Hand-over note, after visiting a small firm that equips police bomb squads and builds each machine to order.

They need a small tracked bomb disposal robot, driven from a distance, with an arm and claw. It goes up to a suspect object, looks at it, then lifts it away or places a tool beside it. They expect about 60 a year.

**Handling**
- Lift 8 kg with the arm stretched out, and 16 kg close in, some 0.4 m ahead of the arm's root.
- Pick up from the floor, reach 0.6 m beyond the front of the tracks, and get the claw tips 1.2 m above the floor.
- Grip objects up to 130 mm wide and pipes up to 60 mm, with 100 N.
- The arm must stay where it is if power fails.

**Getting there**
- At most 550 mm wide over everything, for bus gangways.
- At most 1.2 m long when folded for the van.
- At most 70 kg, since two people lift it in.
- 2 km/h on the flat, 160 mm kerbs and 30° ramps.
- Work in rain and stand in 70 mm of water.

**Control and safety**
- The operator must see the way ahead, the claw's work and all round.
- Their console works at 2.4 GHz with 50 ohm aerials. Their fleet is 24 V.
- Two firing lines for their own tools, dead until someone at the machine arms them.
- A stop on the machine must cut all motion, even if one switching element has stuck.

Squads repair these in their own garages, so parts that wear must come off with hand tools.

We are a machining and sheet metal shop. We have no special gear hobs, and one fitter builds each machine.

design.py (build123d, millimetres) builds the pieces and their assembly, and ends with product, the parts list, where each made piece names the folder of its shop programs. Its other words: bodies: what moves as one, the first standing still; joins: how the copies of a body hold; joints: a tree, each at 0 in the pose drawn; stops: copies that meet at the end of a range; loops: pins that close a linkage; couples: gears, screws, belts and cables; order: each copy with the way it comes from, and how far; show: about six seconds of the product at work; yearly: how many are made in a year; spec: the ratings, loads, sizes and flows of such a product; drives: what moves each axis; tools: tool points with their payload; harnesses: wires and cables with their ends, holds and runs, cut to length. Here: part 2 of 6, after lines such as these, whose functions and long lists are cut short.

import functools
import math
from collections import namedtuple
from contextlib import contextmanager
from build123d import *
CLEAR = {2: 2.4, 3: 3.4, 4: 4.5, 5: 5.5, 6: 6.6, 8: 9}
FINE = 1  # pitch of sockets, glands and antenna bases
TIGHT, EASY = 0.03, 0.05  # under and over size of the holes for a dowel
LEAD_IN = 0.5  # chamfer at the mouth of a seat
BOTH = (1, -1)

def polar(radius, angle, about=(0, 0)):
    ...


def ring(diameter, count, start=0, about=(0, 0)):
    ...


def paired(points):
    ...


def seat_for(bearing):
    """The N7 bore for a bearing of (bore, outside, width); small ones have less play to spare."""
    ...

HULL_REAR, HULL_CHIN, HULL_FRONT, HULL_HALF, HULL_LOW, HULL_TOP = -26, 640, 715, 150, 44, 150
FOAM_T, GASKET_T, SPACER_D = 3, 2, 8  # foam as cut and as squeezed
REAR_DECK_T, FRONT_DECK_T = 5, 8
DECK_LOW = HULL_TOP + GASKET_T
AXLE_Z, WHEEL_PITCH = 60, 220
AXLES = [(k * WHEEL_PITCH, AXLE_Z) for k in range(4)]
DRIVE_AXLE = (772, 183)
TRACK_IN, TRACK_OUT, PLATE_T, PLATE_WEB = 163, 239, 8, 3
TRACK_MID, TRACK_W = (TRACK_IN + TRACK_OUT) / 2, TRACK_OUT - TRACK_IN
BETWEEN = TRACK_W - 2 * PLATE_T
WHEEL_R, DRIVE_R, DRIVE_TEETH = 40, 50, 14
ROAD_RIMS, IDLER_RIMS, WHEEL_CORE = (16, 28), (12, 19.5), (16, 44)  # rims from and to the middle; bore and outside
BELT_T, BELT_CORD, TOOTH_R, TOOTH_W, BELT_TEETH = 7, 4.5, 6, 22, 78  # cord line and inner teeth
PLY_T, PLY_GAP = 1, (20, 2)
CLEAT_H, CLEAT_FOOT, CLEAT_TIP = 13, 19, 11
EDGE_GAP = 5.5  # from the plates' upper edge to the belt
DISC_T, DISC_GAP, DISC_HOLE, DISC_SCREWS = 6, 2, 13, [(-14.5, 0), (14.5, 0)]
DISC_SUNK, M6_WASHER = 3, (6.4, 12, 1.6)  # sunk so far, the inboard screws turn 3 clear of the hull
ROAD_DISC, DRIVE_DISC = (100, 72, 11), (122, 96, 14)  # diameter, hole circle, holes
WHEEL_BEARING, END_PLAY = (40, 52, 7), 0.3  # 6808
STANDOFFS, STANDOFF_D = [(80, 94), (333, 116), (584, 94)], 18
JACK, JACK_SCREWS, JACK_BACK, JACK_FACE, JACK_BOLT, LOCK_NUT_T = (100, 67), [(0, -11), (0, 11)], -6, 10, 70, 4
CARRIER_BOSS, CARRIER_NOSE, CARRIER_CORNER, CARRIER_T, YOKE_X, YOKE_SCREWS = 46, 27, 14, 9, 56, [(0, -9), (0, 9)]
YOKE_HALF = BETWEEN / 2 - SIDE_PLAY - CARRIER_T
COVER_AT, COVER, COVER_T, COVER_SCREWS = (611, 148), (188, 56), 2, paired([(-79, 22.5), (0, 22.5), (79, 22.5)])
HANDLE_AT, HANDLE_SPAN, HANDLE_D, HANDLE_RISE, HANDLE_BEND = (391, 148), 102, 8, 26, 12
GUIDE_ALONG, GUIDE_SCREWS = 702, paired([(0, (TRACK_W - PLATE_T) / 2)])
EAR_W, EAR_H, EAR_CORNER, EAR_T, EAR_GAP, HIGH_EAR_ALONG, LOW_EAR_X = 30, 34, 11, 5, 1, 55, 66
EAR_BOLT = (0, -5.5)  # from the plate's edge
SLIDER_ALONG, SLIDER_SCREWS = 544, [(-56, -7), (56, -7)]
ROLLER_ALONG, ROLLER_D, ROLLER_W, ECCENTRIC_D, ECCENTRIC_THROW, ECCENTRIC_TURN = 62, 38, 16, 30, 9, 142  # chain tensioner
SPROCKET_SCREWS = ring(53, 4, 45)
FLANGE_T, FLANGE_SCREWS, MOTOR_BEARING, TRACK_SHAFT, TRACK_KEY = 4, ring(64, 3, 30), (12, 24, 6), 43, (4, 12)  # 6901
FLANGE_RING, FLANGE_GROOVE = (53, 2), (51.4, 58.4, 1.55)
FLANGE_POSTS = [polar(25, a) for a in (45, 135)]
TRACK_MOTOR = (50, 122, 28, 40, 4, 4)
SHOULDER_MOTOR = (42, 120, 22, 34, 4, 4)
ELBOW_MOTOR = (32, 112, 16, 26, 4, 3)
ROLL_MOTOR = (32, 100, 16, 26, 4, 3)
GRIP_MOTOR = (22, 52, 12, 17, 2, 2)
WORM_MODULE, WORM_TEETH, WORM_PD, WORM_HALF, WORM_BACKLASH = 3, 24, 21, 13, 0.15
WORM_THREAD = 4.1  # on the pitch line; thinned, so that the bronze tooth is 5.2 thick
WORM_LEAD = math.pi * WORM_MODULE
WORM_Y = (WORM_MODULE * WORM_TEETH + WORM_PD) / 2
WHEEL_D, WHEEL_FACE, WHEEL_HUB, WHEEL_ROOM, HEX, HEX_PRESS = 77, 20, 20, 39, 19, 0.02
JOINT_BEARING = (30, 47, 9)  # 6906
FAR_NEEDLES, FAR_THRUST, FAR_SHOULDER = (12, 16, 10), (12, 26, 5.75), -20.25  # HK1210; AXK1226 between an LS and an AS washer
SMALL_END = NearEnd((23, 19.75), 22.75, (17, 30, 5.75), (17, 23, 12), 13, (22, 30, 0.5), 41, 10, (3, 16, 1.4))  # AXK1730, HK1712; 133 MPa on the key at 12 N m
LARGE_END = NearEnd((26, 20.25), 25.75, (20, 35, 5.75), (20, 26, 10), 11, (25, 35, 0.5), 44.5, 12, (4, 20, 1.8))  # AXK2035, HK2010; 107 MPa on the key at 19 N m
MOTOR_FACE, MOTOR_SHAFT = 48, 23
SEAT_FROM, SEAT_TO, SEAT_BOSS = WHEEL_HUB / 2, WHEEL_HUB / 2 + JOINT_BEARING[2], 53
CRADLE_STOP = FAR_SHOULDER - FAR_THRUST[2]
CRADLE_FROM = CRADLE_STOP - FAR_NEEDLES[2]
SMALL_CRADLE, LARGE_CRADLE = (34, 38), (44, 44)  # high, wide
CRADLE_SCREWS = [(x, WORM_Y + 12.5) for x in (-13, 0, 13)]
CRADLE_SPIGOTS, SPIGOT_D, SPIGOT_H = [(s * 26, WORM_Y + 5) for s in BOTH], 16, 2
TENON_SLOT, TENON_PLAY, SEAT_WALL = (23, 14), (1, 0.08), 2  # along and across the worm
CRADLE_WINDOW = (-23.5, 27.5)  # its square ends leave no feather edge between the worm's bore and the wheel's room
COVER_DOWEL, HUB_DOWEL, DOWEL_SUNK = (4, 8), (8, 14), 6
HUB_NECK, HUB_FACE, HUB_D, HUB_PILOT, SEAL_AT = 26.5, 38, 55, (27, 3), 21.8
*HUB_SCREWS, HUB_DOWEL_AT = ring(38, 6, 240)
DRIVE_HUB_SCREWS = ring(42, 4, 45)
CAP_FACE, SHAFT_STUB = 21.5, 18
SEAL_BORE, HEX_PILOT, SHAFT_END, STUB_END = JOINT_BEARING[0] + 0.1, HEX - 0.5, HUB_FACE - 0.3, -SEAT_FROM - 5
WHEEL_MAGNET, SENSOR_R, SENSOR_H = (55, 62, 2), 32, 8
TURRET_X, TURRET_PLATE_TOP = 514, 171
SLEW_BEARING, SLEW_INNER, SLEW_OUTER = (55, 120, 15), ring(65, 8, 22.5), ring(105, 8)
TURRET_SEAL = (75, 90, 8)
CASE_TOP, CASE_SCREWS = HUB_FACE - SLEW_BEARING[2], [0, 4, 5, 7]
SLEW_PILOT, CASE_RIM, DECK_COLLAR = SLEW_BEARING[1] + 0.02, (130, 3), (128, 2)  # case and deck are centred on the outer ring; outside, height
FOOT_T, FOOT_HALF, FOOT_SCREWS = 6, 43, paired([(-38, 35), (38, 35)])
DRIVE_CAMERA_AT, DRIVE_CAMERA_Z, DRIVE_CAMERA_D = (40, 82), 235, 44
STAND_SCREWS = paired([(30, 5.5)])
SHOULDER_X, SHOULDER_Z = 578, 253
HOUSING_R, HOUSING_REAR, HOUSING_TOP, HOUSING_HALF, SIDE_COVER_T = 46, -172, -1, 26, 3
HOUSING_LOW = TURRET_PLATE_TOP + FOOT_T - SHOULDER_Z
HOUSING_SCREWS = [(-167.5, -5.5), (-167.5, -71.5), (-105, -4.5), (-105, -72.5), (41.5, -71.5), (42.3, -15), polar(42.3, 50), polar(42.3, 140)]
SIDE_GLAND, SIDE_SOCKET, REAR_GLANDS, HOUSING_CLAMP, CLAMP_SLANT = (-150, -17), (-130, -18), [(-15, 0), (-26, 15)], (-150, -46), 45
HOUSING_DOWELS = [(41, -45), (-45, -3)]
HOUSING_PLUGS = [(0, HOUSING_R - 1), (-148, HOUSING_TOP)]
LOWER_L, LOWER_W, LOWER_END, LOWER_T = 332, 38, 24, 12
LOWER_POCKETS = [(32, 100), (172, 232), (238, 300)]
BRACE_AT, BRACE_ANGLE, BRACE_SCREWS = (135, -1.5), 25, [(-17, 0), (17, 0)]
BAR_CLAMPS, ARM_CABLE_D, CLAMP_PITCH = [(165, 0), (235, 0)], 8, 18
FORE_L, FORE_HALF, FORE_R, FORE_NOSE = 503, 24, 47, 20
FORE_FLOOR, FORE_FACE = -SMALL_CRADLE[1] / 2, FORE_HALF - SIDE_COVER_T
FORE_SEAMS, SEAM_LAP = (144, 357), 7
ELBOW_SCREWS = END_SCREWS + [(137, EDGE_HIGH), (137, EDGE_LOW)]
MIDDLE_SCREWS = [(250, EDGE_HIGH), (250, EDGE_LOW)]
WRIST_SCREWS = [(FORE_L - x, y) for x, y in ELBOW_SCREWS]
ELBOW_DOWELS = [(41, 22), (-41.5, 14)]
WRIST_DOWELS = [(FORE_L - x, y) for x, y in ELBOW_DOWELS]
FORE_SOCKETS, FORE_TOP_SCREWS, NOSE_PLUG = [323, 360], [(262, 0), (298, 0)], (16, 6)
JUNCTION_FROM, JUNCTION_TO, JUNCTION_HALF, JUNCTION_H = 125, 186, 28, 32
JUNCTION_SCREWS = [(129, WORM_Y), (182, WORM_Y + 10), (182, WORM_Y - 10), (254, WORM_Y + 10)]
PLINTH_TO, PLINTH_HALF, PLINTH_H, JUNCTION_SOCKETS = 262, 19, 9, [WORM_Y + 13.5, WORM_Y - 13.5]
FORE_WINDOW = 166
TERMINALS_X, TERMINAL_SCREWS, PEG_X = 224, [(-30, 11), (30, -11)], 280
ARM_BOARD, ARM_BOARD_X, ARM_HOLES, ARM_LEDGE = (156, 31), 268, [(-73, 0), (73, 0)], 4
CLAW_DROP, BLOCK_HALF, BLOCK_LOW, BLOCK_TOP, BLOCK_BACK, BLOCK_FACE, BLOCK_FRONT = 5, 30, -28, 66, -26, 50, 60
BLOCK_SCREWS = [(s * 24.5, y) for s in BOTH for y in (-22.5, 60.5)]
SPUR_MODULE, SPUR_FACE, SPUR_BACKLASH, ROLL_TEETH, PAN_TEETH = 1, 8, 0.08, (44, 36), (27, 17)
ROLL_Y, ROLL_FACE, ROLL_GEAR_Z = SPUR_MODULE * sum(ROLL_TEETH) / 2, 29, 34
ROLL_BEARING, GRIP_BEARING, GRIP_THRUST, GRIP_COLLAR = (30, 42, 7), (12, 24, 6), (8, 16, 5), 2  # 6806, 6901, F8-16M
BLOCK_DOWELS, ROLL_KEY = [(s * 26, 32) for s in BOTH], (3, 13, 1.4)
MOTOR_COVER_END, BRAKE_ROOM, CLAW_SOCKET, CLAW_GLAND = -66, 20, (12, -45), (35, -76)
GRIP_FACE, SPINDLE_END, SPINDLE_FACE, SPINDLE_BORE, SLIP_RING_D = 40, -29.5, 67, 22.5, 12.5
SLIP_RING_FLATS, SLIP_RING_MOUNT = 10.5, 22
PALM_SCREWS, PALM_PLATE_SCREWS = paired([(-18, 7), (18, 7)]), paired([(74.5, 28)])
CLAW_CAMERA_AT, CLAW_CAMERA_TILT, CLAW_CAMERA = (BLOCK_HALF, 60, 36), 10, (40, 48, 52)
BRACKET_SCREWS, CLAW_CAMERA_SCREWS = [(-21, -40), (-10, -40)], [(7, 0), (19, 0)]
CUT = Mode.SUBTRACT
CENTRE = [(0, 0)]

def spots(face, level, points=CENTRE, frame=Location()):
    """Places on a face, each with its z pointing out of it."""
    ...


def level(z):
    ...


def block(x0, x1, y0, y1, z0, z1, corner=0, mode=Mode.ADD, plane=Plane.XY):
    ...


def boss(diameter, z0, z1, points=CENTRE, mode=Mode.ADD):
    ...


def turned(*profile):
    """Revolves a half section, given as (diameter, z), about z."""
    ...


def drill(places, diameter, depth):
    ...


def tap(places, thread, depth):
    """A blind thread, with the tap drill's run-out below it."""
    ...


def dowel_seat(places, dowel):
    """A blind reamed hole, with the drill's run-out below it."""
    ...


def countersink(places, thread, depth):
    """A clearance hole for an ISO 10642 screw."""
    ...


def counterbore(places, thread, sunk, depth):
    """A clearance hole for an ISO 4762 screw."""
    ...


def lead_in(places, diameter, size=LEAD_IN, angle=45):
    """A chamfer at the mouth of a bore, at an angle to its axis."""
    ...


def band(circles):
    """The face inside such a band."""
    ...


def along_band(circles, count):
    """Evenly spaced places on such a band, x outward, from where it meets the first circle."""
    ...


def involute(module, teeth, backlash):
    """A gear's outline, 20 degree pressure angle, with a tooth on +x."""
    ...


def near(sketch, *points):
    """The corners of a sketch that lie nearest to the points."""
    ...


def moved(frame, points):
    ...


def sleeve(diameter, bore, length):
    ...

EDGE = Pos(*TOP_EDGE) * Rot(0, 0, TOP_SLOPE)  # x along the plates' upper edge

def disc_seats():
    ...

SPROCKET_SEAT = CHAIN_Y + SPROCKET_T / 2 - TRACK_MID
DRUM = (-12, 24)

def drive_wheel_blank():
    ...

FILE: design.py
def make_drive_wheel():
    with BuildPart() as wheel:
        add(drive_wheel_blank())
        with BuildSketch(level(DRUM[0])):  # flared grooves for the belt's teeth
            with PolarLocations(DRIVE_R, DRIVE_TEETH):
                add(band([((-1.5, 0), TOOTH_R - 0.5), ((2, 0), TOOTH_R + 1.2)]))
        extrude(amount=DRUM[1] - DRUM[0], mode=CUT)
        boss(12, *DRUM, ring(75, DRIVE_TEETH, 180 / DRIVE_TEETH), CUT)  # lightening holes
        tap(disc_seats(), 6, 16)
        tap(spots("-Z", SPROCKET_SEAT, SPROCKET_SCREWS), 4, 9)
    return wheel.part


def wheel_disc(diameter, circle, holes):
    with BuildPart() as disc:
        boss(diameter, 0, DISC_T)
        boss(DISC_HOLE, 0, DISC_T, ring(circle, holes), CUT)
        boss(CLEAR[6], 0, DISC_T, DISC_SCREWS, CUT)
        drill(spots("+Z", DISC_T, DISC_SCREWS), M6_WASHER[1] + 1, DISC_SUNK)
    return disc.part


def make_road_disc():
    return wheel_disc(*ROAD_DISC)


def make_drive_disc():
    return wheel_disc(*DRIVE_DISC)


def make_carrier():
    floor = CARRIER_T - WHEEL_BEARING[2]
    with BuildPart() as carrier:
        with BuildSketch() as outline:
            Circle(31)
            with Locations((0, -15)):
                RectangleRounded(YOKE_X + 6, 30, 6, align=Align.MIN)
            fillet(near(outline, (27, 15), (27, -15)), 12)
        extrude(amount=CARRIER_T)
        block(-CARRIER_BOSS / 2, CARRIER_NOSE, -CARRIER_BOSS / 2, CARRIER_BOSS / 2, -PLATE_T, 0, CARRIER_CORNER)
        boss(WHEEL_BEARING[0] + 1, -PLATE_T, floor, mode=CUT)
        boss(WHEEL_BEARING[1] - 4, floor - 0.4, floor, mode=CUT)
        boss(seat_for(WHEEL_BEARING), floor, CARRIER_T, mode=CUT)
        lead_in(spots("+Z", CARRIER_T), seat_for(WHEEL_BEARING))
        countersink(spots("-Z", 0, moved(Pos(YOKE_X, 0), YOKE_SCREWS)), 4, CARRIER_T)
    return carrier.part


def make_yoke():
    with BuildPart() as yoke:
        Box(12, 30, 2 * YOKE_HALF)
        tap(spots("+Z", YOKE_HALF, YOKE_SCREWS) + spots("-Z", -YOKE_HALF, YOKE_SCREWS), 4, 12)
        drill(spots("+X", 6, [(JACK[1] - AXLE_Z, 0)]), 8, 12)
    return yoke.part


def make_jack_block():
    """The jack bolt turns in it between nuts, so its thread in the yoke both pushes the idler and draws it back."""
    with BuildPart() as jack:
        block(JACK_BACK, JACK_FACE, -15, 15, -BETWEEN / 2, BETWEEN / 2)
        for face, z in (("+Z", BETWEEN / 2), ("-Z", -BETWEEN / 2)):
            tap(spots(face, z, JACK_SCREWS), 4, 10)
            tap(spots(face, z), 5, 13)
        drill(spots("+X", JACK_FACE), CLEAR[8], JACK_FACE - JACK_BACK)
    return jack.part


def make_belt_ear():
    """z = 0 is the plate's face and y = 0 its edge. With its bolt eased it pulls out, to free the belt and the idler's disc."""
    with BuildPart() as ear:
        with BuildSketch() as outline:
            Polygon((-8, -11), (8, -11), (EAR_W / 2, 0), (EAR_W / 2, EAR_H), (-EAR_W / 2, EAR_H), (-EAR_W / 2, 0), align=None)
            fillet(outline.vertices().group_by(Axis.Y)[-1], EAR_CORNER)
            SlotCenterPoint((0, -12), EAR_BOLT, CLEAR[5], mode=CUT)
        extrude(amount=EAR_T)
        block(-EAR_W, EAR_W, 2, EAR_H, 0, EAR_GAP, mode=CUT)
        block(-8, 8, 0, 2, -2, 0)  # a lip on the plate's edge keeps it upright
    return ear.part


def make_belt_guide():
    with BuildPart() as guide:
        with BuildSketch(Plane.XZ) as ear:
            Rectangle(EAR_W, EAR_H, align=(Align.CENTER, Align.MIN))
            fillet(ear.vertices().group_by(Axis.Y)[-1], EAR_CORNER)
        extrude(amount=TRACK_W / 2 + 7, both=True)
        block(-20, 20, -TRACK_W / 2 - EAR_GAP, TRACK_W / 2 + EAR_GAP, 5, 40, mode=CUT)
        block(-15, 15, -18, 18, -4.5, 0)
        block(-20, 20, -TOOTH_W / 2 - 2, TOOTH_W / 2 + 2, EDGE_GAP - TOOTH_R - 1, 40, mode=CUT)  # passes the teeth
        countersink(spots("+Z", 5, GUIDE_SCREWS), 4, 5)
    return guide.part


def make_belt_slider():
    with BuildPart() as slider:
        with BuildSketch() as outline:
            Polygon((-64, -13), (64, -13), (64, EDGE_GAP - 0.5), (-64, EDGE_GAP - 0.5), align=None)
            fillet(outline.vertices().group_by(Axis.Y)[-1], 4)
            with Locations((0, -16)):
                RectangleRounded(96, 24, 7, mode=CUT)
        extrude(amount=BETWEEN / 2, both=True)
        block(-70, 70, EDGE_GAP - TOOTH_R - 1, EDGE_GAP, -TOOTH_W / 2 - 2, TOOTH_W / 2 + 2, mode=CUT)  # passes the teeth
        tap(spots("+Z", BETWEEN / 2, SLIDER_SCREWS) + spots("-Z", -BETWEEN / 2, SLIDER_SCREWS), 4, 10)
    return slider.part


def make_chain_guard():
    """Sits on the front standoff and forks round the slider's foot; shuts fingers and stones out of the chain's room."""
    eye, low, foot = STANDOFFS[2], (614, 66), EDGE * Pos(SLIDER_ALONG + SLIDER_SCREWS[1][0], -13)
    with BuildPart() as guard:
        with BuildSketch():
            for end in (low, *moved(foot, [(0, -1.8)])):
                add(band([(eye, 3), (end, 1.5)]))
            with Locations(foot):
                Rectangle(22, 7)
            with Locations(foot * Pos(0, -0.4)):
                Rectangle(16.8, 7, align=(Align.CENTER, Align.MIN), mode=CUT)
            with Locations(eye):
                Circle(STANDOFF_D / 2 + 3)
                Circle(STANDOFF_D / 2 + 0.25, mode=CUT)
        extrude(amount=BETWEEN / 2 - 0.3, both=True)
        scraper = band([(low, 1.5), (polar(WHEEL_CORE[1] / 2 + 3, 170, AXLES[3]), 1.2)])  # reaches between the front road wheel's rims
        extrude(scraper, amount=ROAD_RIMS[0] - 1.5, both=True)
    return guard.part


def belt_path(out):
    """The belt's circles at a height above its inner face."""
    return [(DRIVE_AXLE, DRIVE_R + out), (AXLES[0], WHEEL_R + out), (AXLES[3], WHEEL_R + out)]


def make_belt_ply():
    with BuildPart() as ply:
        with BuildSketch():
            add(band(belt_path(BELT_CORD + PLY_T / 2)))
            add(band(belt_path(BELT_CORD - PLY_T / 2)), mode=CUT)
        extrude(amount=TRACK_W / 2, both=True)
        with Locations(*along_band(belt_path(BELT_CORD), BELT_TEETH)[::2]):  # the rubber strikes through between all its cords; one row of gaps is drawn
            Box(BELT_T, *PLY_GAP, mode=CUT)
    return ply.part


def make_track_belt():
    """A row of teeth runs in the middle, with a smooth lane on each side."""
    places = along_band(belt_path(BELT_CORD), BELT_TEETH)
    back = BELT_T - BELT_CORD
    with BuildPart() as belt:
        with BuildSketch():
            add(band(belt_path(BELT_T)))
            add(band(belt_path(0)), mode=CUT)
            with Locations(*places[::2]):
                Polygon((back - 1.5, -CLEAT_FOOT / 2), (back + CLEAT_H, -CLEAT_TIP / 2), (back + CLEAT_H, CLEAT_TIP / 2), (back - 1.5, CLEAT_FOOT / 2), align=None)
        extrude(amount=TRACK_W / 2, both=True)
        with BuildSketch():
            with BuildSketch(mode=Mode.PRIVATE) as tooth:
                with Locations((-BELT_CORD, 0)):
                    Circle(TOOTH_R)
                Rectangle(20, 20, align=(Align.MIN, Align.CENTER), mode=CUT)
            with Locations(*places):
                add(tooth.sketch)
        extrude(amount=TOOTH_W / 2, both=True)
        add(make_belt_ply(), mode=CUT)
    return belt.part


def chain_eccentric_blank():
    seat, top = ECCENTRIC_D - 0.2, ROLLER_W + 0.3
    with BuildPart() as eccentric:
        turned((0, 0), (seat - 1, 0), (seat, LEAD_IN), (seat, top), (ROLLER_D - 2, top), (ROLLER_D - 2, ROLLER_W + 3), (0, ROLLER_W + 3))
    return eccentric.part


def make_chain_eccentric():
    """Turned with a tommy bar through the chain cover's window, and clamped by its screw."""
    with BuildPart() as eccentric:
        add(chain_eccentric_blank())
        boss(CLEAR[6], 0, ROLLER_W + 3, ring(2 * ECCENTRIC_THROW, 2), CUT)
    return eccentric.part


def make_chain_roller():
    return sleeve(ROLLER_D, ECCENTRIC_D, ROLLER_W)


def make_chain_cover():
    with BuildPart() as cover:
        with BuildSketch() as outline:
            SlotOverall(COVER[0], 76)
            Rectangle(*COVER, mode=Mode.INTERSECT)
            fillet([v for v in outline.vertices() if abs(v.Y) > 20], 8)
        extrude(amount=COVER_T)
        boss(CLEAR[3], 0, COVER_T, COVER_SCREWS, CUT)
    return cover.part


def make_handle():
    feet = [(s * HANDLE_SPAN / 2, 0) for s in BOTH]
    with BuildPart() as handle:
        with BuildLine(Plane.XZ) as path:
            FilletPolyline(feet[0], (HANDLE_SPAN / 2, HANDLE_RISE), (-HANDLE_SPAN / 2, HANDLE_RISE), feet[1], radius=HANDLE_BEND)
        with BuildSketch():
            with Locations(feet[0]):
                Circle(HANDLE_D / 2)
        sweep(path=path.line)
        tap(spots("-Z", 0, feet), 4, 9)
    return handle.part


def make_motor_flange():
    """Carries the motor on the inner track plate, centred in the bore of its bearing, and seals against the hull."""
    gap = TRACK_IN - HULL_HALF
    with BuildPart() as flange:
        with BuildSketch() as outline:
            Circle(31)
            with Locations(*FLANGE_SCREWS):
                Circle(6)
            fillet([v for v in outline.vertices() if abs(math.hypot(v.X, v.Y) - 31) < 0.01 and abs(v.Y) > 1], 4)
        extrude(amount=FLANGE_T)
        with BuildSketch():  # groove for the O-ring
            Circle(FLANGE_GROOVE[1] / 2)
            Circle(FLANGE_GROOVE[0] / 2, mode=CUT)
        extrude(amount=FLANGE_GROOVE[2], mode=CUT)
        boss(27, FLANGE_T, gap)
        boss(10, FLANGE_T, gap, FLANGE_POSTS)
        boss(MOTOR_BEARING[1] - 4 - EASY, gap, gap + 1.5)
        boss(TRACK_MOTOR[2] + EASY, 0, 1.7, mode=CUT)
        boss(MOTOR_BEARING[0] + 1, 0, gap + 1.5, mode=CUT)
        tap(spots("+Z", gap, FLANGE_POSTS), 4, 9.2)
        boss(4, 0, FLANGE_T, FLANGE_SCREWS, CUT)
        countersink(spots("+Z", FLANGE_T, ring(*TRACK_MOTOR[3:5])), 4, FLANGE_T)
    return flange.part


# ---------------------------------------------------------------- worm sets
WORM_TIP, WORM_ROOT, FLANK = WORM_PD + 2 * WORM_MODULE, WORM_PD - 2.4 * WORM_MODULE, math.tan(math.radians(20))
WORM_GROOVE = WORM_LEAD - WORM_THREAD - (WORM_PD - WORM_ROOT) * FLANK  # width at the root
WORM_NECK, FAR_COLLAR = WORM_ROOT - 0.2, (19, FAR_SHOULDER + 2)
BORE_FLOOR, KEYWAY_FROM = MOTOR_FACE - MOTOR_SHAFT - 2.5, MOTOR_FACE - MOTOR_SHAFT + 0.5
THROAT_R, ROOT_ROUND = WORM_TIP / 2 + 0.05 * WORM_MODULE, 0.2 * WORM_MODULE  # from the worm's axis to the foot of the wheel's flanks; the round root below it


def sleeve_from(near_end):
    return near_end.shoulder + near_end.thrust[2]


def cradle_to(near_end):
    return sleeve_from(near_end) + near_end.sleeve + near_end.shim[2]


def worm_blank(near_end, stock=0, necks=True):
    far, d, edge = FAR_NEEDLES[0] + stock, near_end.needles[0] + stock, LEAD_IN + stock / 2
    collar, shoulder, end = near_end.collar, near_end.shoulder, near_end.end
    left, right = [WORM_NECK if necks else across for across, _ in (FAR_COLLAR, collar)]
    profile = [(0, CRADLE_FROM), (far - 2 * edge, CRADLE_FROM), (far, CRADLE_FROM + edge), (far, FAR_SHOULDER), (FAR_COLLAR[0], FAR_SHOULDER), FAR_COLLAR,
               (left, FAR_COLLAR[1]), (left, -WORM_HALF), (WORM_TIP - 3, -WORM_HALF), (WORM_TIP, 1.5 - WORM_HALF), (WORM_TIP, WORM_HALF - 1.5),
               (max(collar[0], WORM_TIP - 3), WORM_HALF), (right, WORM_HALF), (right, collar[1]), collar, (collar[0], shoulder),
               (d, shoulder), (d, end - edge), (d - 2 * edge, end), (0, end)]
    with BuildPart() as blank:
        turned(*dict.fromkeys(profile))
        boss(near_end.bore, BORE_FLOOR, end, mode=CUT)
        lead_in(spots("+Z", end), near_end.bore)
    return blank.part


def worm_shaft(near_end):
    start, deep = -3 * WORM_LEAD, (WORM_TIP - WORM_ROOT) / 2 + 0.5
    with BuildPart() as groove:
        with BuildLine() as turn:
            Helix(WORM_LEAD, WORM_LEAD, WORM_PD / 2, center=(0, 0, start))
        with BuildSketch(Plane.XZ):
            with Locations((WORM_ROOT / 2, start)):
                Polygon((0, -WORM_GROOVE / 2), (deep, -WORM_GROOVE / 2 - deep * FLANK), (deep, WORM_GROOVE / 2 + deep * FLANK), (0, WORM_GROOVE / 2), align=None)
        sweep(path=turn.line, is_frenet=True)
    with BuildPart() as worm:
        add(worm_blank(near_end))
        for k in range(1, 5):
            add(Pos(0, 0, k * WORM_LEAD) * groove.part, mode=CUT)
        for (d, face), shoulder in ((FAR_COLLAR, FAR_SHOULDER), (near_end.collar, min(near_end.shoulder, BORE_FLOOR))):  # the thread ends in the necks
            boss(d, face, shoulder)
        wide, _, high = near_end.key
        block(0, near_end.bore / 2 + high, -wide / 2, wide / 2, KEYWAY_FROM, near_end.end, mode=CUT)
    return worm.part


def make_worm():
    return worm_shaft(SMALL_END)


def make_shoulder_worm():
    return worm_shaft(LARGE_END)


def worm_wheel_blank():
    with BuildPart() as wheel:
        boss(WHEEL_D, -WHEEL_FACE / 2, WHEEL_FACE / 2)
        boss(HEX_PILOT, -WHEEL_FACE / 2, WHEEL_FACE / 2, mode=CUT)
    return wheel.part


def worm_wheel_body():
    deep = WHEEL_MAGNET[2]
    with BuildPart() as wheel:
        add(worm_wheel_blank())
        with BuildSketch(level(WHEEL_FACE / 2 - deep), level(-WHEEL_FACE / 2)):  # the magnet goes in on either side
            Circle(WHEEL_MAGNET[1] / 2 + 0.05)
            Circle(17.5, mode=CUT)
        extrude(amount=deep, mode=CUT)
        boss(8, -WHEEL_FACE / 2, WHEEL_FACE / 2, ring(45, 10, 18), CUT)  # lightening holes
    return wheel.part


def hexagon(z0, z1, across=HEX, mode=CUT):
    with BuildSketch(level(z0)) as section:
        RegularPolygon(across / 2, 6, major_radius=False)
    extrude(section.sketch, amount=z1 - z0, mode=mode)


def gap_flank(z, side, shares=(0.03, 0.1, 0.22, 0.4, 0.6, 0.8, 1)):
    """One flank of the wheel's gap on +y, from foot to rim at height z: the envelope of the worm's thread as the two turn together."""
    root, points = WORM_Y - math.sqrt(THROAT_R ** 2 - z ** 2), []

    def reach(radius, angle):
        depth = WORM_Y - radius * math.cos(angle)
        half = (WORM_THREAD + WORM_BACKLASH) / 2 - (math.hypot(depth, z) - WORM_PD / 2) * FLANK
        flank = half - side * WORM_LEAD * math.atan2(z, depth) / (2 * math.pi)
        return angle + (flank - radius * math.sin(angle)) / (WORM_MODULE * WORM_TEETH / 2)

    for share in shares:
        radius = root + share * (WHEEL_D / 2 + 0.5 - root)
        turn = max(reach(radius, math.acos(root / radius) * k / 60) for k in range(-60, 61))
        points.append(polar(radius, 90 - side * math.degrees(turn)))
    return points


def gap_root(right, left):
    """Three points of the arc that joins the feet of two flanks."""
    return right, ((right[0] + left[0]) / 2, (right[1] + left[1]) / 2 - ROOT_ROUND), left


def make_worm_wheel():  # throated; its teeth are milled on an indexer, as there is no worm hob
    with BuildPart() as gap:
        for k in range(-5, 6):
            z = k * (WHEEL_FACE + 0.4) / 10
            flanks = [gap_flank(z, side) for side in BOTH]
            with BuildSketch(level(z)):
                with BuildLine():
                    for flank in flanks:
                        Spline(*flank)
                    ThreePointArc(*gap_root(flanks[0][0], flanks[1][0]))
                    Line(flanks[0][-1], flanks[1][-1])
                make_face()
        loft()
    with BuildPart() as wheel:
        add(worm_wheel_body())
        with PolarLocations(0, WORM_TEETH, 180 / WORM_TEETH):
            add(gap.part, mode=CUT)
        hexagon(-WHEEL_HUB, WHEEL_HUB)
    return wheel.part


def cradle_corners(size):
    return [(WORM_Y + s * (size[0] / 2 - 4), t * (size[1] / 2 - 4)) for s in BOTH for t in BOTH]


def spigots(points, z0, z1, less=(0, 0, 0), mode=Mode.ADD):
    """Tenons and round spigots in turn: the seats' outlines, less so much in length, width and diameter."""
    with BuildSketch(level(z0)) as outlines:
        with Locations(*points[::2]):
            SlotOverall(TENON_SLOT[0] - less[0], TENON_SLOT[1] - less[1])
        with Locations(*points[1::2]):
            Circle((SPIGOT_D - less[2]) / 2)
    extrude(outlines.sketch, amount=z1 - z0, mode=mode)


def cradle(size, near_end, motor):
    (high, wide), end, seat = size, cradle_to(near_end), near_end.thrust[1] + TIGHT
    mouth = spots("+X", end, [(WORM_Y, 0)])
    with BuildPart() as body:
        with BuildSketch() as outline:
            with Locations(((CRADLE_FROM + end) / 2, WORM_Y)):
                Rectangle(end - CRADLE_FROM, high)
            fillet(near(outline, (CRADLE_FROM, WORM_Y + high / 2)), 7)
            Circle(WHEEL_ROOM, mode=CUT)
        extrude(amount=wide / 2, both=True)
        block(*CRADLE_WINDOW, 0, WHEEL_ROOM + 0.2, -wide / 2, wide / 2, 6.2, CUT)
        spigots(CRADLE_SPIGOTS, -wide / 2 - SPIGOT_H, wide / 2 + SPIGOT_H, (*TENON_PLAY, TIGHT))
        drill(mouth, seat, end - near_end.shoulder + 1)
        drill(mouth, WORM_TIP + 1, end - CRADLE_STOP)
        drill(mouth, seat_for(FAR_NEEDLES), end - CRADLE_FROM)
        lead_in(mouth, seat)
        lead_in(spots("-X", CRADLE_FROM, [(WORM_Y, 0)]), seat_for(FAR_NEEDLES))
        tap(spots("+X", end, cradle_corners(size)), motor[5], 4 * motor[5] - (MOTOR_FACE - end) + 1)
        tap(spots("+Z", wide / 2, CRADLE_SCREWS) + spots("-Z", -wide / 2, CRADLE_SCREWS), 4, 7.2)
    return body.part


def make_worm_cradle():
    return cradle(SMALL_CRADLE, SMALL_END, ELBOW_MOTOR)


def make_shoulder_cradle():
    return cradle(LARGE_CRADLE, LARGE_END, SHOULDER_MOTOR)


def worm_sleeve(near_end):
    """Holds the needle bearing at the motor's end, and backs the thrust bearing."""
    with BuildPart() as holder:
        add(sleeve(near_end.thrust[1], near_end.needles[0] + 1, near_end.sleeve))
        drill(spots("+Z", near_end.sleeve), seat_for(near_end.needles), near_end.needles[2])
        lead_in(spots("+Z", near_end.sleeve), seat_for(near_end.needles))
    return holder.part


def make_worm_sleeve():
    return worm_sleeve(SMALL_END)


def make_shoulder_sleeve():
    return worm_sleeve(LARGE_END)


def motor_plate(size, near_end, motor):
    """z points from the motor to the worm."""
    (high, wide), thick = size, MOTOR_FACE - cradle_to(near_end)
    with BuildPart() as plate:
        block(-high / 2, high / 2, -wide / 2, wide / 2, 0, thick, 1)
        boss(motor[2] + 0.1, 0, thick, mode=CUT)
        countersink(spots("+Z", thick, ring(motor[3], motor[4])), motor[5], thick)
        boss(CLEAR[motor[5]], 0, thick, [(y - WORM_Y, z) for y, z in cradle_corners(size)], CUT)
    return plate.part


def make_motor_plate():
    return motor_plate(SMALL_CRADLE, SMALL_END, ELBOW_MOTOR)


def make_shoulder_motor_plate():
    return motor_plate(LARGE_CRADLE, LARGE_END, SHOULDER_MOTOR)


def hub_blank(pilot=False):
    seat, d, top = JOINT_BEARING[0], HUB_PILOT[0] - TIGHT, HUB_FACE + HUB_PILOT[1]
    face = [(d, HUB_FACE), (d, top - LEAD_IN), (d - 2 * LEAD_IN, top), (HEX_PILOT, top)] if pilot else [(HEX_PILOT, HUB_FACE)]
    with BuildPart() as hub:
        turned((HEX_PILOT, SEAT_FROM), (seat - 1, SEAT_FROM), (seat, SEAT_FROM + 0.5), (seat, SEAL_AT - 1), (seat - 2.4, SEAL_AT - 1), (seat - 2.4, SEAL_AT + 1),
               (seat, SEAL_AT + 1), (seat, HUB_NECK), (HUB_D - 1, HUB_NECK), (HUB_D - 0.04, HUB_NECK + 0.5), (HUB_D - 0.04, HUB_FACE - 0.5),
               (HUB_D - 1, HUB_FACE), *face)
    return hub.part


def make_bar_hub():
    """Its pilot centres the bar, and a dowel passes the torque."""
    with BuildPart() as hub:
        add(hub_blank(pilot=True))
        hexagon(0, HUB_FACE + HUB_PILOT[1])
        boss(5, HUB_NECK, HUB_FACE, HUB_SCREWS, CUT)
        dowel_seat(spots("+Z", HUB_FACE, [HUB_DOWEL_AT]), HUB_DOWEL)
    return hub.part


def make_drive_hub():
    with BuildPart() as hub:
        add(hub_blank())
        hexagon(0, HUB_FACE)
        counterbore(spots("-Z", HUB_NECK, DRIVE_HUB_SCREWS), 5, 5.5, HUB_FACE - HUB_NECK)
    return hub.part


SHAFT_BAR = 23.2  # over the corners of a hexagon bar of 20
SHAFT_NOSE = [(SHAFT_BAR, SHAFT_END - 2.5), (SHAFT_STUB, SHAFT_END)]  # leads the corners in


def long_shaft_blank():
    with BuildPart() as shaft:
        turned((0, -SHAFT_END), *[(d, -z) for d, z in SHAFT_NOSE[::-1]], *SHAFT_NOSE, (0, SHAFT_END))
    return shaft.part


def short_shaft_blank():
    stub = SHAFT_STUB - 0.04
    with BuildPart() as shaft:
        turned((CLEAR[6], STUB_END), (stub - 2 * LEAD_IN, STUB_END), (stub, STUB_END + LEAD_IN), (stub, -SEAT_FROM), (SHAFT_BAR, 2.5 - SEAT_FROM), *SHAFT_NOSE,
               (CLEAR[6], SHAFT_END))
    return shaft.part


def hexagon_shaft(blank):
    """Its flats are ground to a press fit in wheel and hubs."""
    with BuildPart() as shaft:
        add(blank)
        hexagon(-HUB_FACE, HUB_FACE, HEX + HEX_PRESS, Mode.INTERSECT)
    return shaft.part


def make_long_shaft():
    return hexagon_shaft(long_shaft_blank())


def make_short_shaft():
    return hexagon_shaft(short_shaft_blank())


def make_shaft_cap():
    seat = JOINT_BEARING[0]
    with BuildPart() as cap:
        turned((SHAFT_STUB, SEAT_FROM), (seat - 1, SEAT_FROM), (seat, SEAT_FROM + 0.5), (seat, CAP_FACE - 0.5), (seat - 1, CAP_FACE), (0, CAP_FACE),
               (0, SEAT_FROM + 6), (SHAFT_STUB, SEAT_FROM + 6))
        countersink(spots("+Z", CAP_FACE), 6, 8)
    return cap.part


def bearing_seat(s, wall, centres=CENTRE):
    """The boss and seat of a joint bearing on the wall of side s."""
    boss(SEAT_BOSS, s * SEAT_FROM, s * wall, centres)
    boss(seat_for(JOINT_BEARING), s * SEAT_FROM, s * SEAT_TO, centres, CUT)
    boss(JOINT_BEARING[1] - 6, s * SEAT_FROM, s * (SEAT_TO + 0.5), centres, CUT)
    lead_in(spots("-Z" if s > 0 else "+Z", s * SEAT_FROM, centres), seat_for(JOINT_BEARING))


def seal_bore(s, wall, centres=CENTRE):
    """The bore in which a hub's O-ring runs."""
    boss(SEAL_BORE, s * SEAT_TO, s * wall, centres, CUT)
    lead_in(spots("+Z" if s > 0 else "-Z", s * wall, centres), SEAL_BORE, 0.6, 30)


def spigot_seats(floor, points):
    spigots(points, floor - SPIGOT_H - 0.2, floor, mode=CUT)


def spigot_pads(face, size, points):
    """Pads inside a cover, which take the spigots of a cradle."""
    spigots(points, size[1] / 2 + 0.1, face, [-2 * SEAT_WALL] * 3)
    spigots(points, size[1] / 2, size[1] / 2 + SPIGOT_H + 0.2, mode=CUT)


def worm_room(high, reach):
    """The pocket round a worm wheel, its cradle and the motor."""
    with BuildSketch() as room:
        Circle(WHEEL_ROOM)
        with Locations(((CRADLE_FROM - 0.2 + reach) / 2, WORM_Y)):
            RectangleRounded(reach - CRADLE_FROM + 0.2, high + 0.4, 7.2)
        with Locations((CRADLE_FROM - 0.2, 0)):
            Rectangle(20, WORM_Y, align=Align.MIN)
    return room.sketch


def sensor_place(angle):
    """Where the Hall sensor stands on a pocket's floor; its screw lies to one side."""
    return Rot(0, 0, angle) * Pos(SENSOR_R, 0)


SENSOR_SCREW = (-1.5, 9)
SENSOR_ANGLES = {"turret": 270, "shoulder": 228, "elbow": 105, "wrist": 180}
SENSOR_PAD = [SENSOR_ANGLES["shoulder"] + angle for angle in (-15, 30)]

# ---------------------------------------------------------------- turret and shoulder
def make_turret_case():
    with BuildPart() as case:
        with BuildSketch(level(-FORE_HALF)) as outline:
            Circle(WHEEL_ROOM + 4)
            Polygon((CRADLE_FROM - 5, 0), (WHEEL_ROOM + 4, 0), (WHEEL_ROOM + 4, WORM_Y + 21), (CRADLE_FROM - 5, WORM_Y + 21), align=None)
            for k in CASE_SCREWS:
                with Locations(Rot(0, 0, k * 360 / len(SLEW_OUTER))):
                    RectangleRounded(CASE_RIM[0] / 2, 12, 3, align=(Align.MIN, Align.CENTER))
            fillet([v for v in outline.vertices() if abs(math.hypot(v.X, v.Y) - WHEEL_ROOM - 4) < 0.5], 5.5)
        extrude(amount=FORE_HALF + CASE_TOP + CASE_RIM[1])
        boss(SLEW_PILOT, CASE_TOP, CASE_TOP + CASE_RIM[1], mode=CUT)  # cut in one set-up with the bearing's seat and the cradle's
        extrude(level(FORE_FLOOR) * worm_room(SMALL_CRADLE[0], 60), amount=60, mode=CUT)
        boss(90, CASE_TOP - 1, CASE_TOP, mode=CUT)  # clears the turning ring
        bearing_seat(-1, FORE_HALF)
        boss(32, -FORE_HALF, -SEAT_TO, mode=CUT)
        boss(CLEAR[5], -FORE_HALF, CASE_TOP, [SLEW_OUTER[k] for k in CASE_SCREWS], CUT)
        countersink(spots("-Z", -FORE_HALF, CRADLE_SCREWS), 4, 5)
        spigot_seats(FORE_FLOOR, CRADLE_SPIGOTS)
        boss(3, -FORE_HALF, FORE_FLOOR, moved(sensor_place(SENSOR_ANGLES["turret"]), [SENSOR_SCREW]), CUT)
        boss(7, -FORE_HALF, FORE_FLOOR, [polar(SENSOR_R, SENSOR_ANGLES["turret"] - 32)], CUT)  # the sensor's wires
    return case.part


def stand_screws():
    return [p for at in paired([DRIVE_CAMERA_AT]) for p in moved(Pos(*at), STAND_SCREWS)]


def make_turret_plate():
    low, high = FRONT_DECK_T + 1, TURRET_PLATE_TOP - DECK_LOW
    x, y = DRIVE_CAMERA_AT
    with BuildPart() as plate:
        with BuildSketch(level(low)) as outline:
            Circle(63)
            for s in BOTH:  # ears for the drive cameras
                Polygon(*[(px, s * py) for px, py in [(10, 30), (45, 30), (x + 37, y - 11), (x + 37, y + 11), (x - 12, y + 11), (10, 70)][::s]], align=None)
            fillet([v for v in outline.vertices() if abs(v.Y) > 20 and v.X > 20], 6)
            fillet(near(outline, (10, 62), (10, -62)), 6)
        extrude(amount=high - low)
        turned((0, 0), (TURRET_SEAL[0] - 2, 0), (TURRET_SEAL[0], math.sqrt(3)), (TURRET_SEAL[0], low), (0, low))  # the seal's track, with a lead-in of 30 degrees
        counterbore(spots("+Z", high, SLEW_INNER), 5, 9, high)
        tap(spots("-Z", 0, DRIVE_HUB_SCREWS), 5, 10)
        tap(spots("-Z", 0), 6, 12.5)
        boss(6, low, high, FOOT_SCREWS, CUT)
        boss(4, low, high, stand_screws(), CUT)
    return plate.part


STAND_H = DRIVE_CAMERA_Z - DRIVE_CAMERA_D / 2 - TURRET_PLATE_TOP


def make_camera_stand():
    with BuildPart() as stand:
        block(-11, 36, -11, 11, 0, 7, 4)
        block(-11, 11, -11, 11, 7, STAND_H, 4)
        counterbore(spots("-Z", 0), 5, STAND_H - 8, STAND_H)
        boss(CLEAR[4], 0, 7, STAND_SCREWS, CUT)
    return stand.part


def housing_outline():
    with BuildSketch() as outline:
        Polygon((HOUSING_REAR, HOUSING_LOW), (HOUSING_R, HOUSING_LOW), (HOUSING_R, 0), (0, HOUSING_TOP), (HOUSING_REAR, HOUSING_TOP), align=None)
        Circle(HOUSING_R)
        with Locations((0, HOUSING_PLUGS[0][1] + 5)):  # seat of the filler plug
            Rectangle(40, 10, mode=CUT)
        fillet(near(outline, (-HOUSING_R, HOUSING_TOP)), 10.5)
        fillet(near(outline, (HOUSING_REAR, HOUSING_TOP), (HOUSING_REAR, HOUSING_LOW), (HOUSING_R, HOUSING_LOW)), 4)
    return outline.sketch


SHOULDER_SPIGOTS = [(-x, -y) for x, y in CRADLE_SPIGOTS]


def make_shoulder_housing():
    face, floor, foot_x, sole = HOUSING_HALF - SIDE_COVER_T, -LARGE_CRADLE[1] / 2, TURRET_X - SHOULDER_X, TURRET_PLATE_TOP - SHOULDER_Z
    with BuildPart() as housing:
        with BuildSketch(level(-HOUSING_HALF)) as side:
            add(housing_outline())
            Polygon((foot_x - 46, sole), (foot_x + 46, sole), (foot_x + 58, HOUSING_LOW), (foot_x - 58, HOUSING_LOW), align=None)
            fillet(near(side, (foot_x + 58, HOUSING_LOW), (foot_x - 58, HOUSING_LOW)), 12)
        extrude(amount=HOUSING_HALF + face)
        block(foot_x - 46, foot_x + 46, sole, HOUSING_LOW, -FOOT_HALF, FOOT_HALF)  # foot
        with BuildSketch(level(floor)) as room:
            add(worm_room(LARGE_CRADLE[0], MOTOR_FACE + SHOULDER_MOTOR[1] + 1.5), rotation=180)
            with Locations((HOUSING_REAR + 8, -WORM_Y - LARGE_CRADLE[0] / 2 - 0.2)):
                RectangleRounded(150, 60.5, 6.2, align=Align.MIN)
        extrude(amount=face - floor, mode=CUT)
        with BuildSketch(level(floor)) as pad:  # lifts the Hall sensor to its magnet
            Polygon((0, 0), *[polar(SEAT_BOSS, angle) for angle in SENSOR_PAD], align=None)
            Circle(WHEEL_ROOM - 1, mode=Mode.INTERSECT)
            Circle(SEAT_BOSS / 2)
            fillet(near(pad, *[polar(SEAT_BOSS / 2, angle) for angle in SENSOR_PAD]), 6.2)
        extrude(amount=FORE_FLOOR - floor)
        bearing_seat(-1, HOUSING_HALF)
        seal_bore(-1, HOUSING_HALF)
        tap(spots("+Z", face, HOUSING_SCREWS), 3, 6.5)
        countersink(spots("-Z", -HOUSING_HALF, [(-x, -y) for x, y in CRADLE_SCREWS]), 4, 4)
        spigot_seats(floor, SHOULDER_SPIGOTS)
        dowel_seat(spots("+Z", face, HOUSING_DOWELS), COVER_DOWEL)
        boss(3, -HOUSING_HALF, FORE_FLOOR, moved(sensor_place(SENSOR_ANGLES["shoulder"]), [SENSOR_SCREW]), CUT)
        boss(4, -HOUSING_HALF, floor, [HOUSING_CLAMP], CUT)
        boss(12, -HOUSING_HALF, floor, [SIDE_SOCKET], CUT)
        drill(spots("+Y", HOUSING_LOW, [(foot_x + x, y) for x, y in FOOT_SCREWS]), CLEAR[6], FOOT_T)
        drill(spots("-X", HOUSING_REAR, REAR_GLANDS), 12, 14)
        for x, y in HOUSING_PLUGS:
            drill(spots("+Y", y, [(x, 0)]), 8, 9)
    return housing.part


def cover_dowel_holes(face, points):
    drill(spots("-Z", face, points), COVER_DOWEL[0] + EASY, COVER_DOWEL[1] - DOWEL_SUNK + 0.2)


def make_shoulder_cover():
    with BuildPart() as cover:
        extrude(level(HOUSING_HALF - SIDE_COVER_T) * housing_outline(), amount=SIDE_COVER_T)
        bearing_seat(1, HOUSING_HALF)
        seal_bore(1, HOUSING_HALF)
        spigot_pads(HOUSING_HALF - SIDE_COVER_T, LARGE_CRADLE, SHOULDER_SPIGOTS)
        drill(spots("+Z", HOUSING_HALF, HOUSING_SCREWS), CLEAR[3], SIDE_COVER_T)
        drill(spots("+Z", HOUSING_HALF, [SIDE_GLAND]), 8, SIDE_COVER_T)
        cover_dowel_holes(HOUSING_HALF - SIDE_COVER_T, HOUSING_DOWELS)
    return cover.part


# ---------------------------------------------------------------- lower link and forearm
BRACE = Pos(*BRACE_AT) * Rot(0, 0, BRACE_ANGLE)
BAR_SCREWS, BAR_DOWELS = [[(-x, y) for x, y in row] + [(LOWER_L + x, y) for x, y in row] for row in (HUB_SCREWS, [HUB_DOWEL_AT])]


@functools.cache
def lower_bar():
    """z = 0 is the inner face."""
    with BuildPart() as bar:
        with BuildSketch() as outline:
            with Locations((LOWER_L / 2, 0)):
                Rectangle(LOWER_L, LOWER_W)
            with Locations((0, 0), (LOWER_L, 0)):
                Circle(LOWER_END + 1)
            fillet([v for v in outline.vertices() if abs(abs(v.Y) - LOWER_W / 2) < 0.01], 40)
        extrude(amount=LOWER_T)
        for x0, x1 in LOWER_POCKETS:
            block(x0, x1, 5 - LOWER_W / 2, LOWER_W / 2 - 5, 0, 6, 7, CUT)
        counterbore(spots("+Z", LOWER_T, BAR_SCREWS + moved(BRACE, BRACE_SCREWS)), 5, 5, LOWER_T)
        drill(spots("-Z", 0, [(0, 0), (LOWER_L, 0)]), HUB_PILOT[0], HUB_PILOT[1] + 0.2)
        drill(spots("-Z", 0, BAR_DOWELS), HUB_DOWEL[0] + TIGHT, HUB_DOWEL[1] - DOWEL_SUNK + 0.3)
    return bar.part


def make_right_bar():
    return lower_bar()


def make_left_bar():
    with BuildPart() as bar:
        mirror(lower_bar(), about=Plane.XY)
        boss(4, -LOWER_T, 0, BAR_CLAMPS[:1], CUT)
        tap(spots("-Z", -LOWER_T, BAR_CLAMPS[1:]), 4, 6)
    return bar.part


def make_brace():
    with BuildPart() as brace:
        with BuildSketch(Plane.XZ) as outline:
            Rectangle(46, 2 * HUB_FACE)
            with BuildSketch(mode=CUT) as windows:
                for s in BOTH:
                    Polygon((s * -11, s * -22), (s * 11, s * 32), (s * -11, s * 32), align=None)
                fillet(windows.vertices(), 3.5)
            with Locations((18.5, 0)):  # clears the filler plug when the arm is stowed
                RectangleRounded(22, 28, 3.5, mode=CUT)
        extrude(amount=5, both=True)
        tap(spots("+Z", HUB_FACE, BRACE_SCREWS) + spots("-Z", -HUB_FACE, BRACE_SCREWS), 5, 11)
    return brace.part


def make_cable_clamp():
    with BuildPart() as clamp:
        block(-7, 7, -17, 17, 0, 12, 2)
        with BuildSketch(Plane.YZ):
            with Locations(*[(s * CLAMP_PITCH / 2, 0) for s in BOTH]):
                SlotOverall(2 * (ARM_CABLE_D - 0.4), ARM_CABLE_D, rotation=90)  # squeezes the jacket
        extrude(amount=7, both=True, mode=CUT)
        boss(CLEAR[4], 0, 12, mode=CUT)
    return clamp.part


@functools.cache
def forearm_outline():
    end = band([((0, 0), FORE_R), ((FORE_NOSE, WORM_Y), FORE_HALF), ((-FORE_NOSE, WORM_Y), FORE_HALF)])
    with BuildSketch() as outline:
        with Locations((0, 0), (FORE_L, 0)):
            add(end)
        with Locations((FORE_L / 2, WORM_Y)):
            Rectangle(FORE_L, 2 * FORE_HALF)
        fillet(near(outline, (FORE_R, WORM_Y - FORE_HALF), (FORE_L - FORE_R, WORM_Y - FORE_HALF)), 6.2)
    return outline.sketch


FORE_CRADLE_SCREWS, FORE_SPIGOTS = [row + [(FORE_L - x, y) for x, y in row] for row in (CRADLE_SCREWS, CRADLE_SPIGOTS)]
FORE_SENSORS = [sensor_place(SENSOR_ANGLES["elbow"]), Pos(FORE_L, 0) * sensor_place(SENSOR_ANGLES["wrist"])]
FORE_NOSES = spots("-X", -FORE_NOSE - FORE_HALF, [(WORM_Y, 0)]) + spots("+X", FORE_L + FORE_NOSE + FORE_HALF, [(WORM_Y, 0)])


def make_forearm():
    axes, board = [(0, 0), (FORE_L, 0)], moved(Pos(ARM_BOARD_X, WORM_Y), ARM_HOLES)
    low = WORM_Y - SMALL_CRADLE[0] / 2
    with BuildPart() as arm:
        extrude(level(-FORE_HALF) * forearm_outline(), amount=FORE_HALF + FORE_FACE)
        with BuildSketch(level(FORE_FLOOR + ARM_LEDGE)) as room:
            add(worm_room(SMALL_CRADLE[0], FORE_L / 2 + 10))
            mirror(about=Plane.YZ.offset(FORE_L / 2))
        extrude(amount=FORE_FACE - FORE_FLOOR, mode=CUT)
        with BuildSketch(level(FORE_FLOOR)) as floor:  # leaves two ledges for the board
            add(room.sketch_local)
            with Locations(*board):
                Rectangle(8, 2 * FORE_HALF, mode=CUT)
            fillet([v for v in floor.vertices() if any(abs(v.X - x) < 5 for x, _ in board)], 6.2)
        extrude(amount=ARM_LEDGE, dir=(0, 0, 1), mode=CUT)
        for x in (41, FORE_L - 41):  # the sensors' wires pass under the cradles
            block(x - 27, x + 27, low - 0.2, low + 13, FORE_FLOOR - 3, FORE_FLOOR, 6.2, CUT)
        bearing_seat(-1, FORE_HALF, axes)
        seal_bore(-1, FORE_HALF, axes)
        block(FORE_WINDOW - 10, FORE_WINDOW + 10, WORM_Y - 12, WORM_Y + 12, -FORE_HALF, FORE_FLOOR, 6, CUT)
        tap(spots("+Z", FORE_FACE, ELBOW_SCREWS + MIDDLE_SCREWS + WRIST_SCREWS), 3, 6.5)
        tap(spots("+Z", FORE_FLOOR + ARM_LEDGE, board), 3, 5.5)
        countersink(spots("-Z", -FORE_HALF, FORE_CRADLE_SCREWS), 4, 5)
        spigot_seats(FORE_FLOOR, FORE_SPIGOTS)
        dowel_seat(spots("+Z", FORE_FACE, ELBOW_DOWELS + WRIST_DOWELS), COVER_DOWEL)
        boss(CLEAR[3], -FORE_HALF, FORE_FLOOR, JUNCTION_SCREWS, CUT)
        boss(CLEAR[6], -FORE_HALF, FORE_FLOOR, [(PEG_X, WORM_Y)], CUT)
        boss(3, -FORE_HALF, FORE_FLOOR + ARM_LEDGE, [moved(p, [SENSOR_SCREW])[0] for p in FORE_SENSORS], CUT)
        drill(spots("+Y", WORM_Y + FORE_HALF, [(x, 0) for x in FORE_SOCKETS]), 12, 8)
        drill(spots("+Y", WORM_Y + FORE_HALF, FORE_TOP_SCREWS), 4, 8)
        drill(FORE_NOSES, NOSE_PLUG[0] - FINE, 8)  # grease reaches the worms here
        drill([place * Pos(0, 0, 2) for place in FORE_NOSES], NOSE_PLUG[0], NOSE_PLUG[1] + 2)  # each plug tightens on its thread's end, clear of the worm
    return arm.part


def forearm_cover(x0, x1, screws):
    with BuildPart() as cover:
        with BuildSketch(level(FORE_FACE)):
            add(forearm_outline())
            with Locations(((x0 + x1) / 2, 0)):
                Rectangle(x1 - x0 - 0.4, 200, mode=Mode.INTERSECT)
        extrude(amount=SIDE_COVER_T)
        countersink(spots("+Z", FORE_HALF, screws), 3, SIDE_COVER_T)
    return cover.part


def seam_ledge(x):
    """Closes the seam from inside; the middle cover laps onto it."""
    block(x - SEAM_LAP, x + SEAM_LAP, WORM_Y - SMALL_CRADLE[0] / 2 - 0.1, WORM_Y + SMALL_CRADLE[0] / 2 + 0.1, FORE_FACE - 2.5, FORE_FACE)


def make_elbow_cover():
    with BuildPart() as cover:
        add(forearm_cover(-60, FORE_SEAMS[0], ELBOW_SCREWS))
        seam_ledge(FORE_SEAMS[0])
        cover_dowel_holes(FORE_FACE, ELBOW_DOWELS)
        bearing_seat(1, FORE_HALF)
        seal_bore(1, FORE_HALF)
        spigot_pads(FORE_FACE, SMALL_CRADLE, FORE_SPIGOTS[:2])
    return cover.part


def make_middle_cover():
    return forearm_cover(*FORE_SEAMS, MIDDLE_SCREWS)


def make_wrist_cover():
    with BuildPart() as cover:
        add(forearm_cover(FORE_SEAMS[1], FORE_L + 60, WRIST_SCREWS))
        seam_ledge(FORE_SEAMS[1])
        cover_dowel_holes(FORE_FACE, WRIST_DOWELS)
        bearing_seat(1, FORE_HALF, [(FORE_L, 0)])
        boss(32, SEAT_TO, CAP_FACE + 0.5, [(FORE_L, 0)], CUT)
        spigot_pads(FORE_FACE, SMALL_CRADLE, FORE_SPIGOTS[2:])
    return cover.part


JUNCTION_Z = -FORE_HALF - JUNCTION_H / 2


def make_junction_box():
    """Its plinth carries the tool terminals, so that these and the sockets are wired on the bench, and come off with it."""
    plinth = -FORE_HALF - PLINTH_H
    with BuildPart() as box:
        block(JUNCTION_FROM, JUNCTION_TO, WORM_Y - JUNCTION_HALF, WORM_Y + JUNCTION_HALF, -FORE_HALF - JUNCTION_H, -FORE_HALF, 2)
        block(JUNCTION_TO - 5, PLINTH_TO, WORM_Y - PLINTH_HALF, WORM_Y + PLINTH_HALF, plinth, -FORE_HALF, 2)
        fillet([e for e in box.edges().filter_by(Axis.Z) if math.dist((e.center().X, abs(e.center().Y - WORM_Y)), (JUNCTION_TO, PLINTH_HALF)) < 0.01], 6.5)
        block(JUNCTION_FROM + 8, JUNCTION_TO - 8, WORM_Y - 23, WORM_Y + 23, 3 - FORE_HALF - JUNCTION_H, -FORE_HALF, 4.5, CUT)
        block(JUNCTION_TO - 9, TERMINALS_X, WORM_Y - 6, WORM_Y + 6, plinth + 3, -FORE_HALF, mode=CUT)  # channel for the wires
        block(TERMINALS_X - 23, TERMINALS_X + 1, WORM_Y - 12, WORM_Y + 12, plinth, -FORE_HALF, 4.5, CUT)  # window for the solder tags
        tap(spots("+Z", -FORE_HALF, JUNCTION_SCREWS), 3, 6)
        boss(3, plinth, -FORE_HALF, moved(Pos(TERMINALS_X, WORM_Y), TERMINAL_SCREWS), CUT)
        drill(spots("-X", JUNCTION_FROM, [(y, JUNCTION_Z) for y in JUNCTION_SOCKETS]), 16, 13)
    return box.part


def make_tool_peg():
    with BuildPart() as peg:
        turned((0, 0), (19, 0), (20, 0.5), (20, 28), (15, 31), (15, 74), (13, 76), (0, 76))
        tap(spots("-Z", 0), 6, 13)
    return peg.part


# ---------------------------------------------------------------- claw
ROLL_AXES = [(0, 0), (0, ROLL_Y)]
CLAW_CAMERA_SEAT = Pos(*CLAW_CAMERA_AT) * Rot(CLAW_CAMERA_TILT, 0, 0)


def make_claw_block():
    with BuildPart() as body:
        block(-BLOCK_HALF, BLOCK_HALF, BLOCK_LOW, BLOCK_TOP, BLOCK_BACK, BLOCK_FACE, 3)
        extrude(level(ROLL_FACE + 4) * band([(ROLL_AXES[0], 24.5), (ROLL_AXES[1], 21)]), amount=20, mode=CUT)  # gear chamber
        boss(37, BLOCK_BACK, BLOCK_FACE, mode=CUT)
        boss(seat_for(ROLL_BEARING), BLOCK_BACK, BLOCK_BACK + ROLL_BEARING[2], mode=CUT)
        lead_in(spots("-Z", BLOCK_BACK), seat_for(ROLL_BEARING))
        boss(ROLL_MOTOR[0] + 1, BLOCK_BACK, ROLL_FACE, ROLL_AXES[1:], CUT)
        boss(ROLL_MOTOR[2] + 0.1, ROLL_FACE, BLOCK_FACE, ROLL_AXES[1:], CUT)
        countersink(spots("+Z", ROLL_FACE + 4, ring(ROLL_MOTOR[3], 4, 0, ROLL_AXES[1])), 3, 4)
        tap(spots("+Z", BLOCK_FACE, BLOCK_SCREWS), 4, 8)
        dowel_seat(spots("+Z", BLOCK_FACE, BLOCK_DOWELS), COVER_DOWEL)
        tap(spots("-Z", BLOCK_BACK, BLOCK_SCREWS), 3, 6.5)
        tap(spots("-X", -BLOCK_HALF, [(CLAW_DROP + y, z) for y, z in DRIVE_HUB_SCREWS]), 5, 9.2)
        drill(spots("-X", -BLOCK_HALF, [(CLAW_DROP, 0)]), 6, 20)
        tap(spots("+X", 0, BRACKET_SCREWS, CLAW_CAMERA_SEAT), 4, 9.5)
    return body.part


def make_claw_front():
    with BuildPart() as front:
        block(-BLOCK_HALF, BLOCK_HALF, BLOCK_LOW, BLOCK_TOP, BLOCK_FACE, BLOCK_FRONT, 3)
        boss(38, BLOCK_FACE, BLOCK_FRONT, mode=CUT)
        boss(seat_for(ROLL_BEARING), BLOCK_FRONT - ROLL_BEARING[2], BLOCK_FRONT, mode=CUT)
        lead_in(spots("+Z", BLOCK_FRONT), seat_for(ROLL_BEARING))
        cover_dowel_holes(BLOCK_FACE, BLOCK_DOWELS)
        countersink(spots("+Z", BLOCK_FRONT, BLOCK_SCREWS), 4, 10)
    return front.part


def make_motor_cover():
    """Behind the roll motor it reaches farther back, for the brake."""
    brake = [(0, ROLL_Y - 10), ROLL_AXES[1]]
    with BuildPart() as cover:
        block(-BLOCK_HALF, BLOCK_HALF, BLOCK_LOW, BLOCK_TOP, BLOCK_BACK - 3, BLOCK_BACK, 3)
        extrude(level(MOTOR_COVER_END) * band([(p, 21) for p in ROLL_AXES]), amount=BLOCK_BACK - MOTOR_COVER_END)
        extrude(level(MOTOR_COVER_END - BRAKE_ROOM) * band([(p, 21) for p in brake]), amount=BRAKE_ROOM)
        extrude(level(MOTOR_COVER_END + 5) * band([(p, 17.5) for p in ROLL_AXES]), amount=50, mode=CUT)
        extrude(level(MOTOR_COVER_END - BRAKE_ROOM + 5) * band([(p, 17.5) for p in brake]), amount=BRAKE_ROOM, mode=CUT)
        boss(SLIP_RING_MOUNT + 0.2, MOTOR_COVER_END + 2, MOTOR_COVER_END + 5, mode=CUT)
        boss(CLEAR[3], BLOCK_BACK - 3, BLOCK_BACK, BLOCK_SCREWS, CUT)
        drill(spots("+X", 21, [CLAW_SOCKET]), 12, 5)
        drill(spots("+X", 21, [CLAW_GLAND]), 8, 5)
    return cover.part


def make_slip_ring_mount():
    """Keeps the stator from turning and lets it float; it comes off with the cover."""
    with BuildPart() as mount:
        with BuildSketch():
            Circle(SLIP_RING_MOUNT / 2)
            with BuildSketch(mode=CUT):
                Circle(SLIP_RING_D / 2 - 0.2)
                Rectangle(SLIP_RING_FLATS - 0.4, SLIP_RING_D, mode=Mode.INTERSECT)
        extrude(amount=FOAM_T)
    return mount.part


def roll_spindle_blank():
    seat, clip = ROLL_BEARING[0], BLOCK_BACK
    with BuildPart() as spindle:
        turned((SPINDLE_BORE, SPINDLE_END), (seat - 1, SPINDLE_END), (seat, SPINDLE_END + 0.5), (seat, clip - 1.6), (28.6, clip - 1.6), (28.6, clip), (seat, clip),
               (seat, BLOCK_FRONT), (33, BLOCK_FRONT), (33, BLOCK_FRONT + 1), (46, BLOCK_FRONT + 1), (46, SPINDLE_FACE), (seat_for(GRIP_BEARING), SPINDLE_FACE),
               (seat_for(GRIP_BEARING), SPINDLE_FACE - GRIP_BEARING[2]), (21, SPINDLE_FACE - GRIP_BEARING[2]), (21, GRIP_FACE + 3),
               (GRIP_MOTOR[2] + 0.1, GRIP_FACE + 3), (GRIP_MOTOR[2] + 0.1, GRIP_FACE), (SPINDLE_BORE, GRIP_FACE))
        lead_in(spots("+Z", SPINDLE_FACE), seat_for(GRIP_BEARING))
    return spindle.part


def make_roll_spindle():
    with BuildPart() as spindle:
        add(roll_spindle_blank())
        boss(4, BLOCK_FRONT + 1, SPINDLE_FACE, PALM_SCREWS, CUT)
        boss(CLEAR[2], GRIP_FACE, GRIP_FACE + 3, ring(GRIP_MOTOR[3], 2), CUT)
        drill(spots("+X", ROLL_BEARING[0] / 2, [(0, ROLL_GEAR_Z + SET_SCREW_Z)]), 4.1, 2)  # the gear's set screw keys in here
    return spindle.part


def spur_blank(teeth, bore, hub, length):
    tip = SPUR_MODULE * (teeth + 2)
    with BuildPart() as gear:
        turned((bore, 0), (tip, 0), (tip, SPUR_FACE), (hub, SPUR_FACE), (hub, length), (bore, length))
    return gear.part


def spur_gear(teeth, bore, hub, length):
    with BuildPart() as gear:
        extrude(involute(SPUR_MODULE, teeth, SPUR_BACKLASH), amount=SPUR_FACE)
        boss(hub, SPUR_FACE, length)
        boss(bore, 0, length, mode=CUT)
    return gear.part
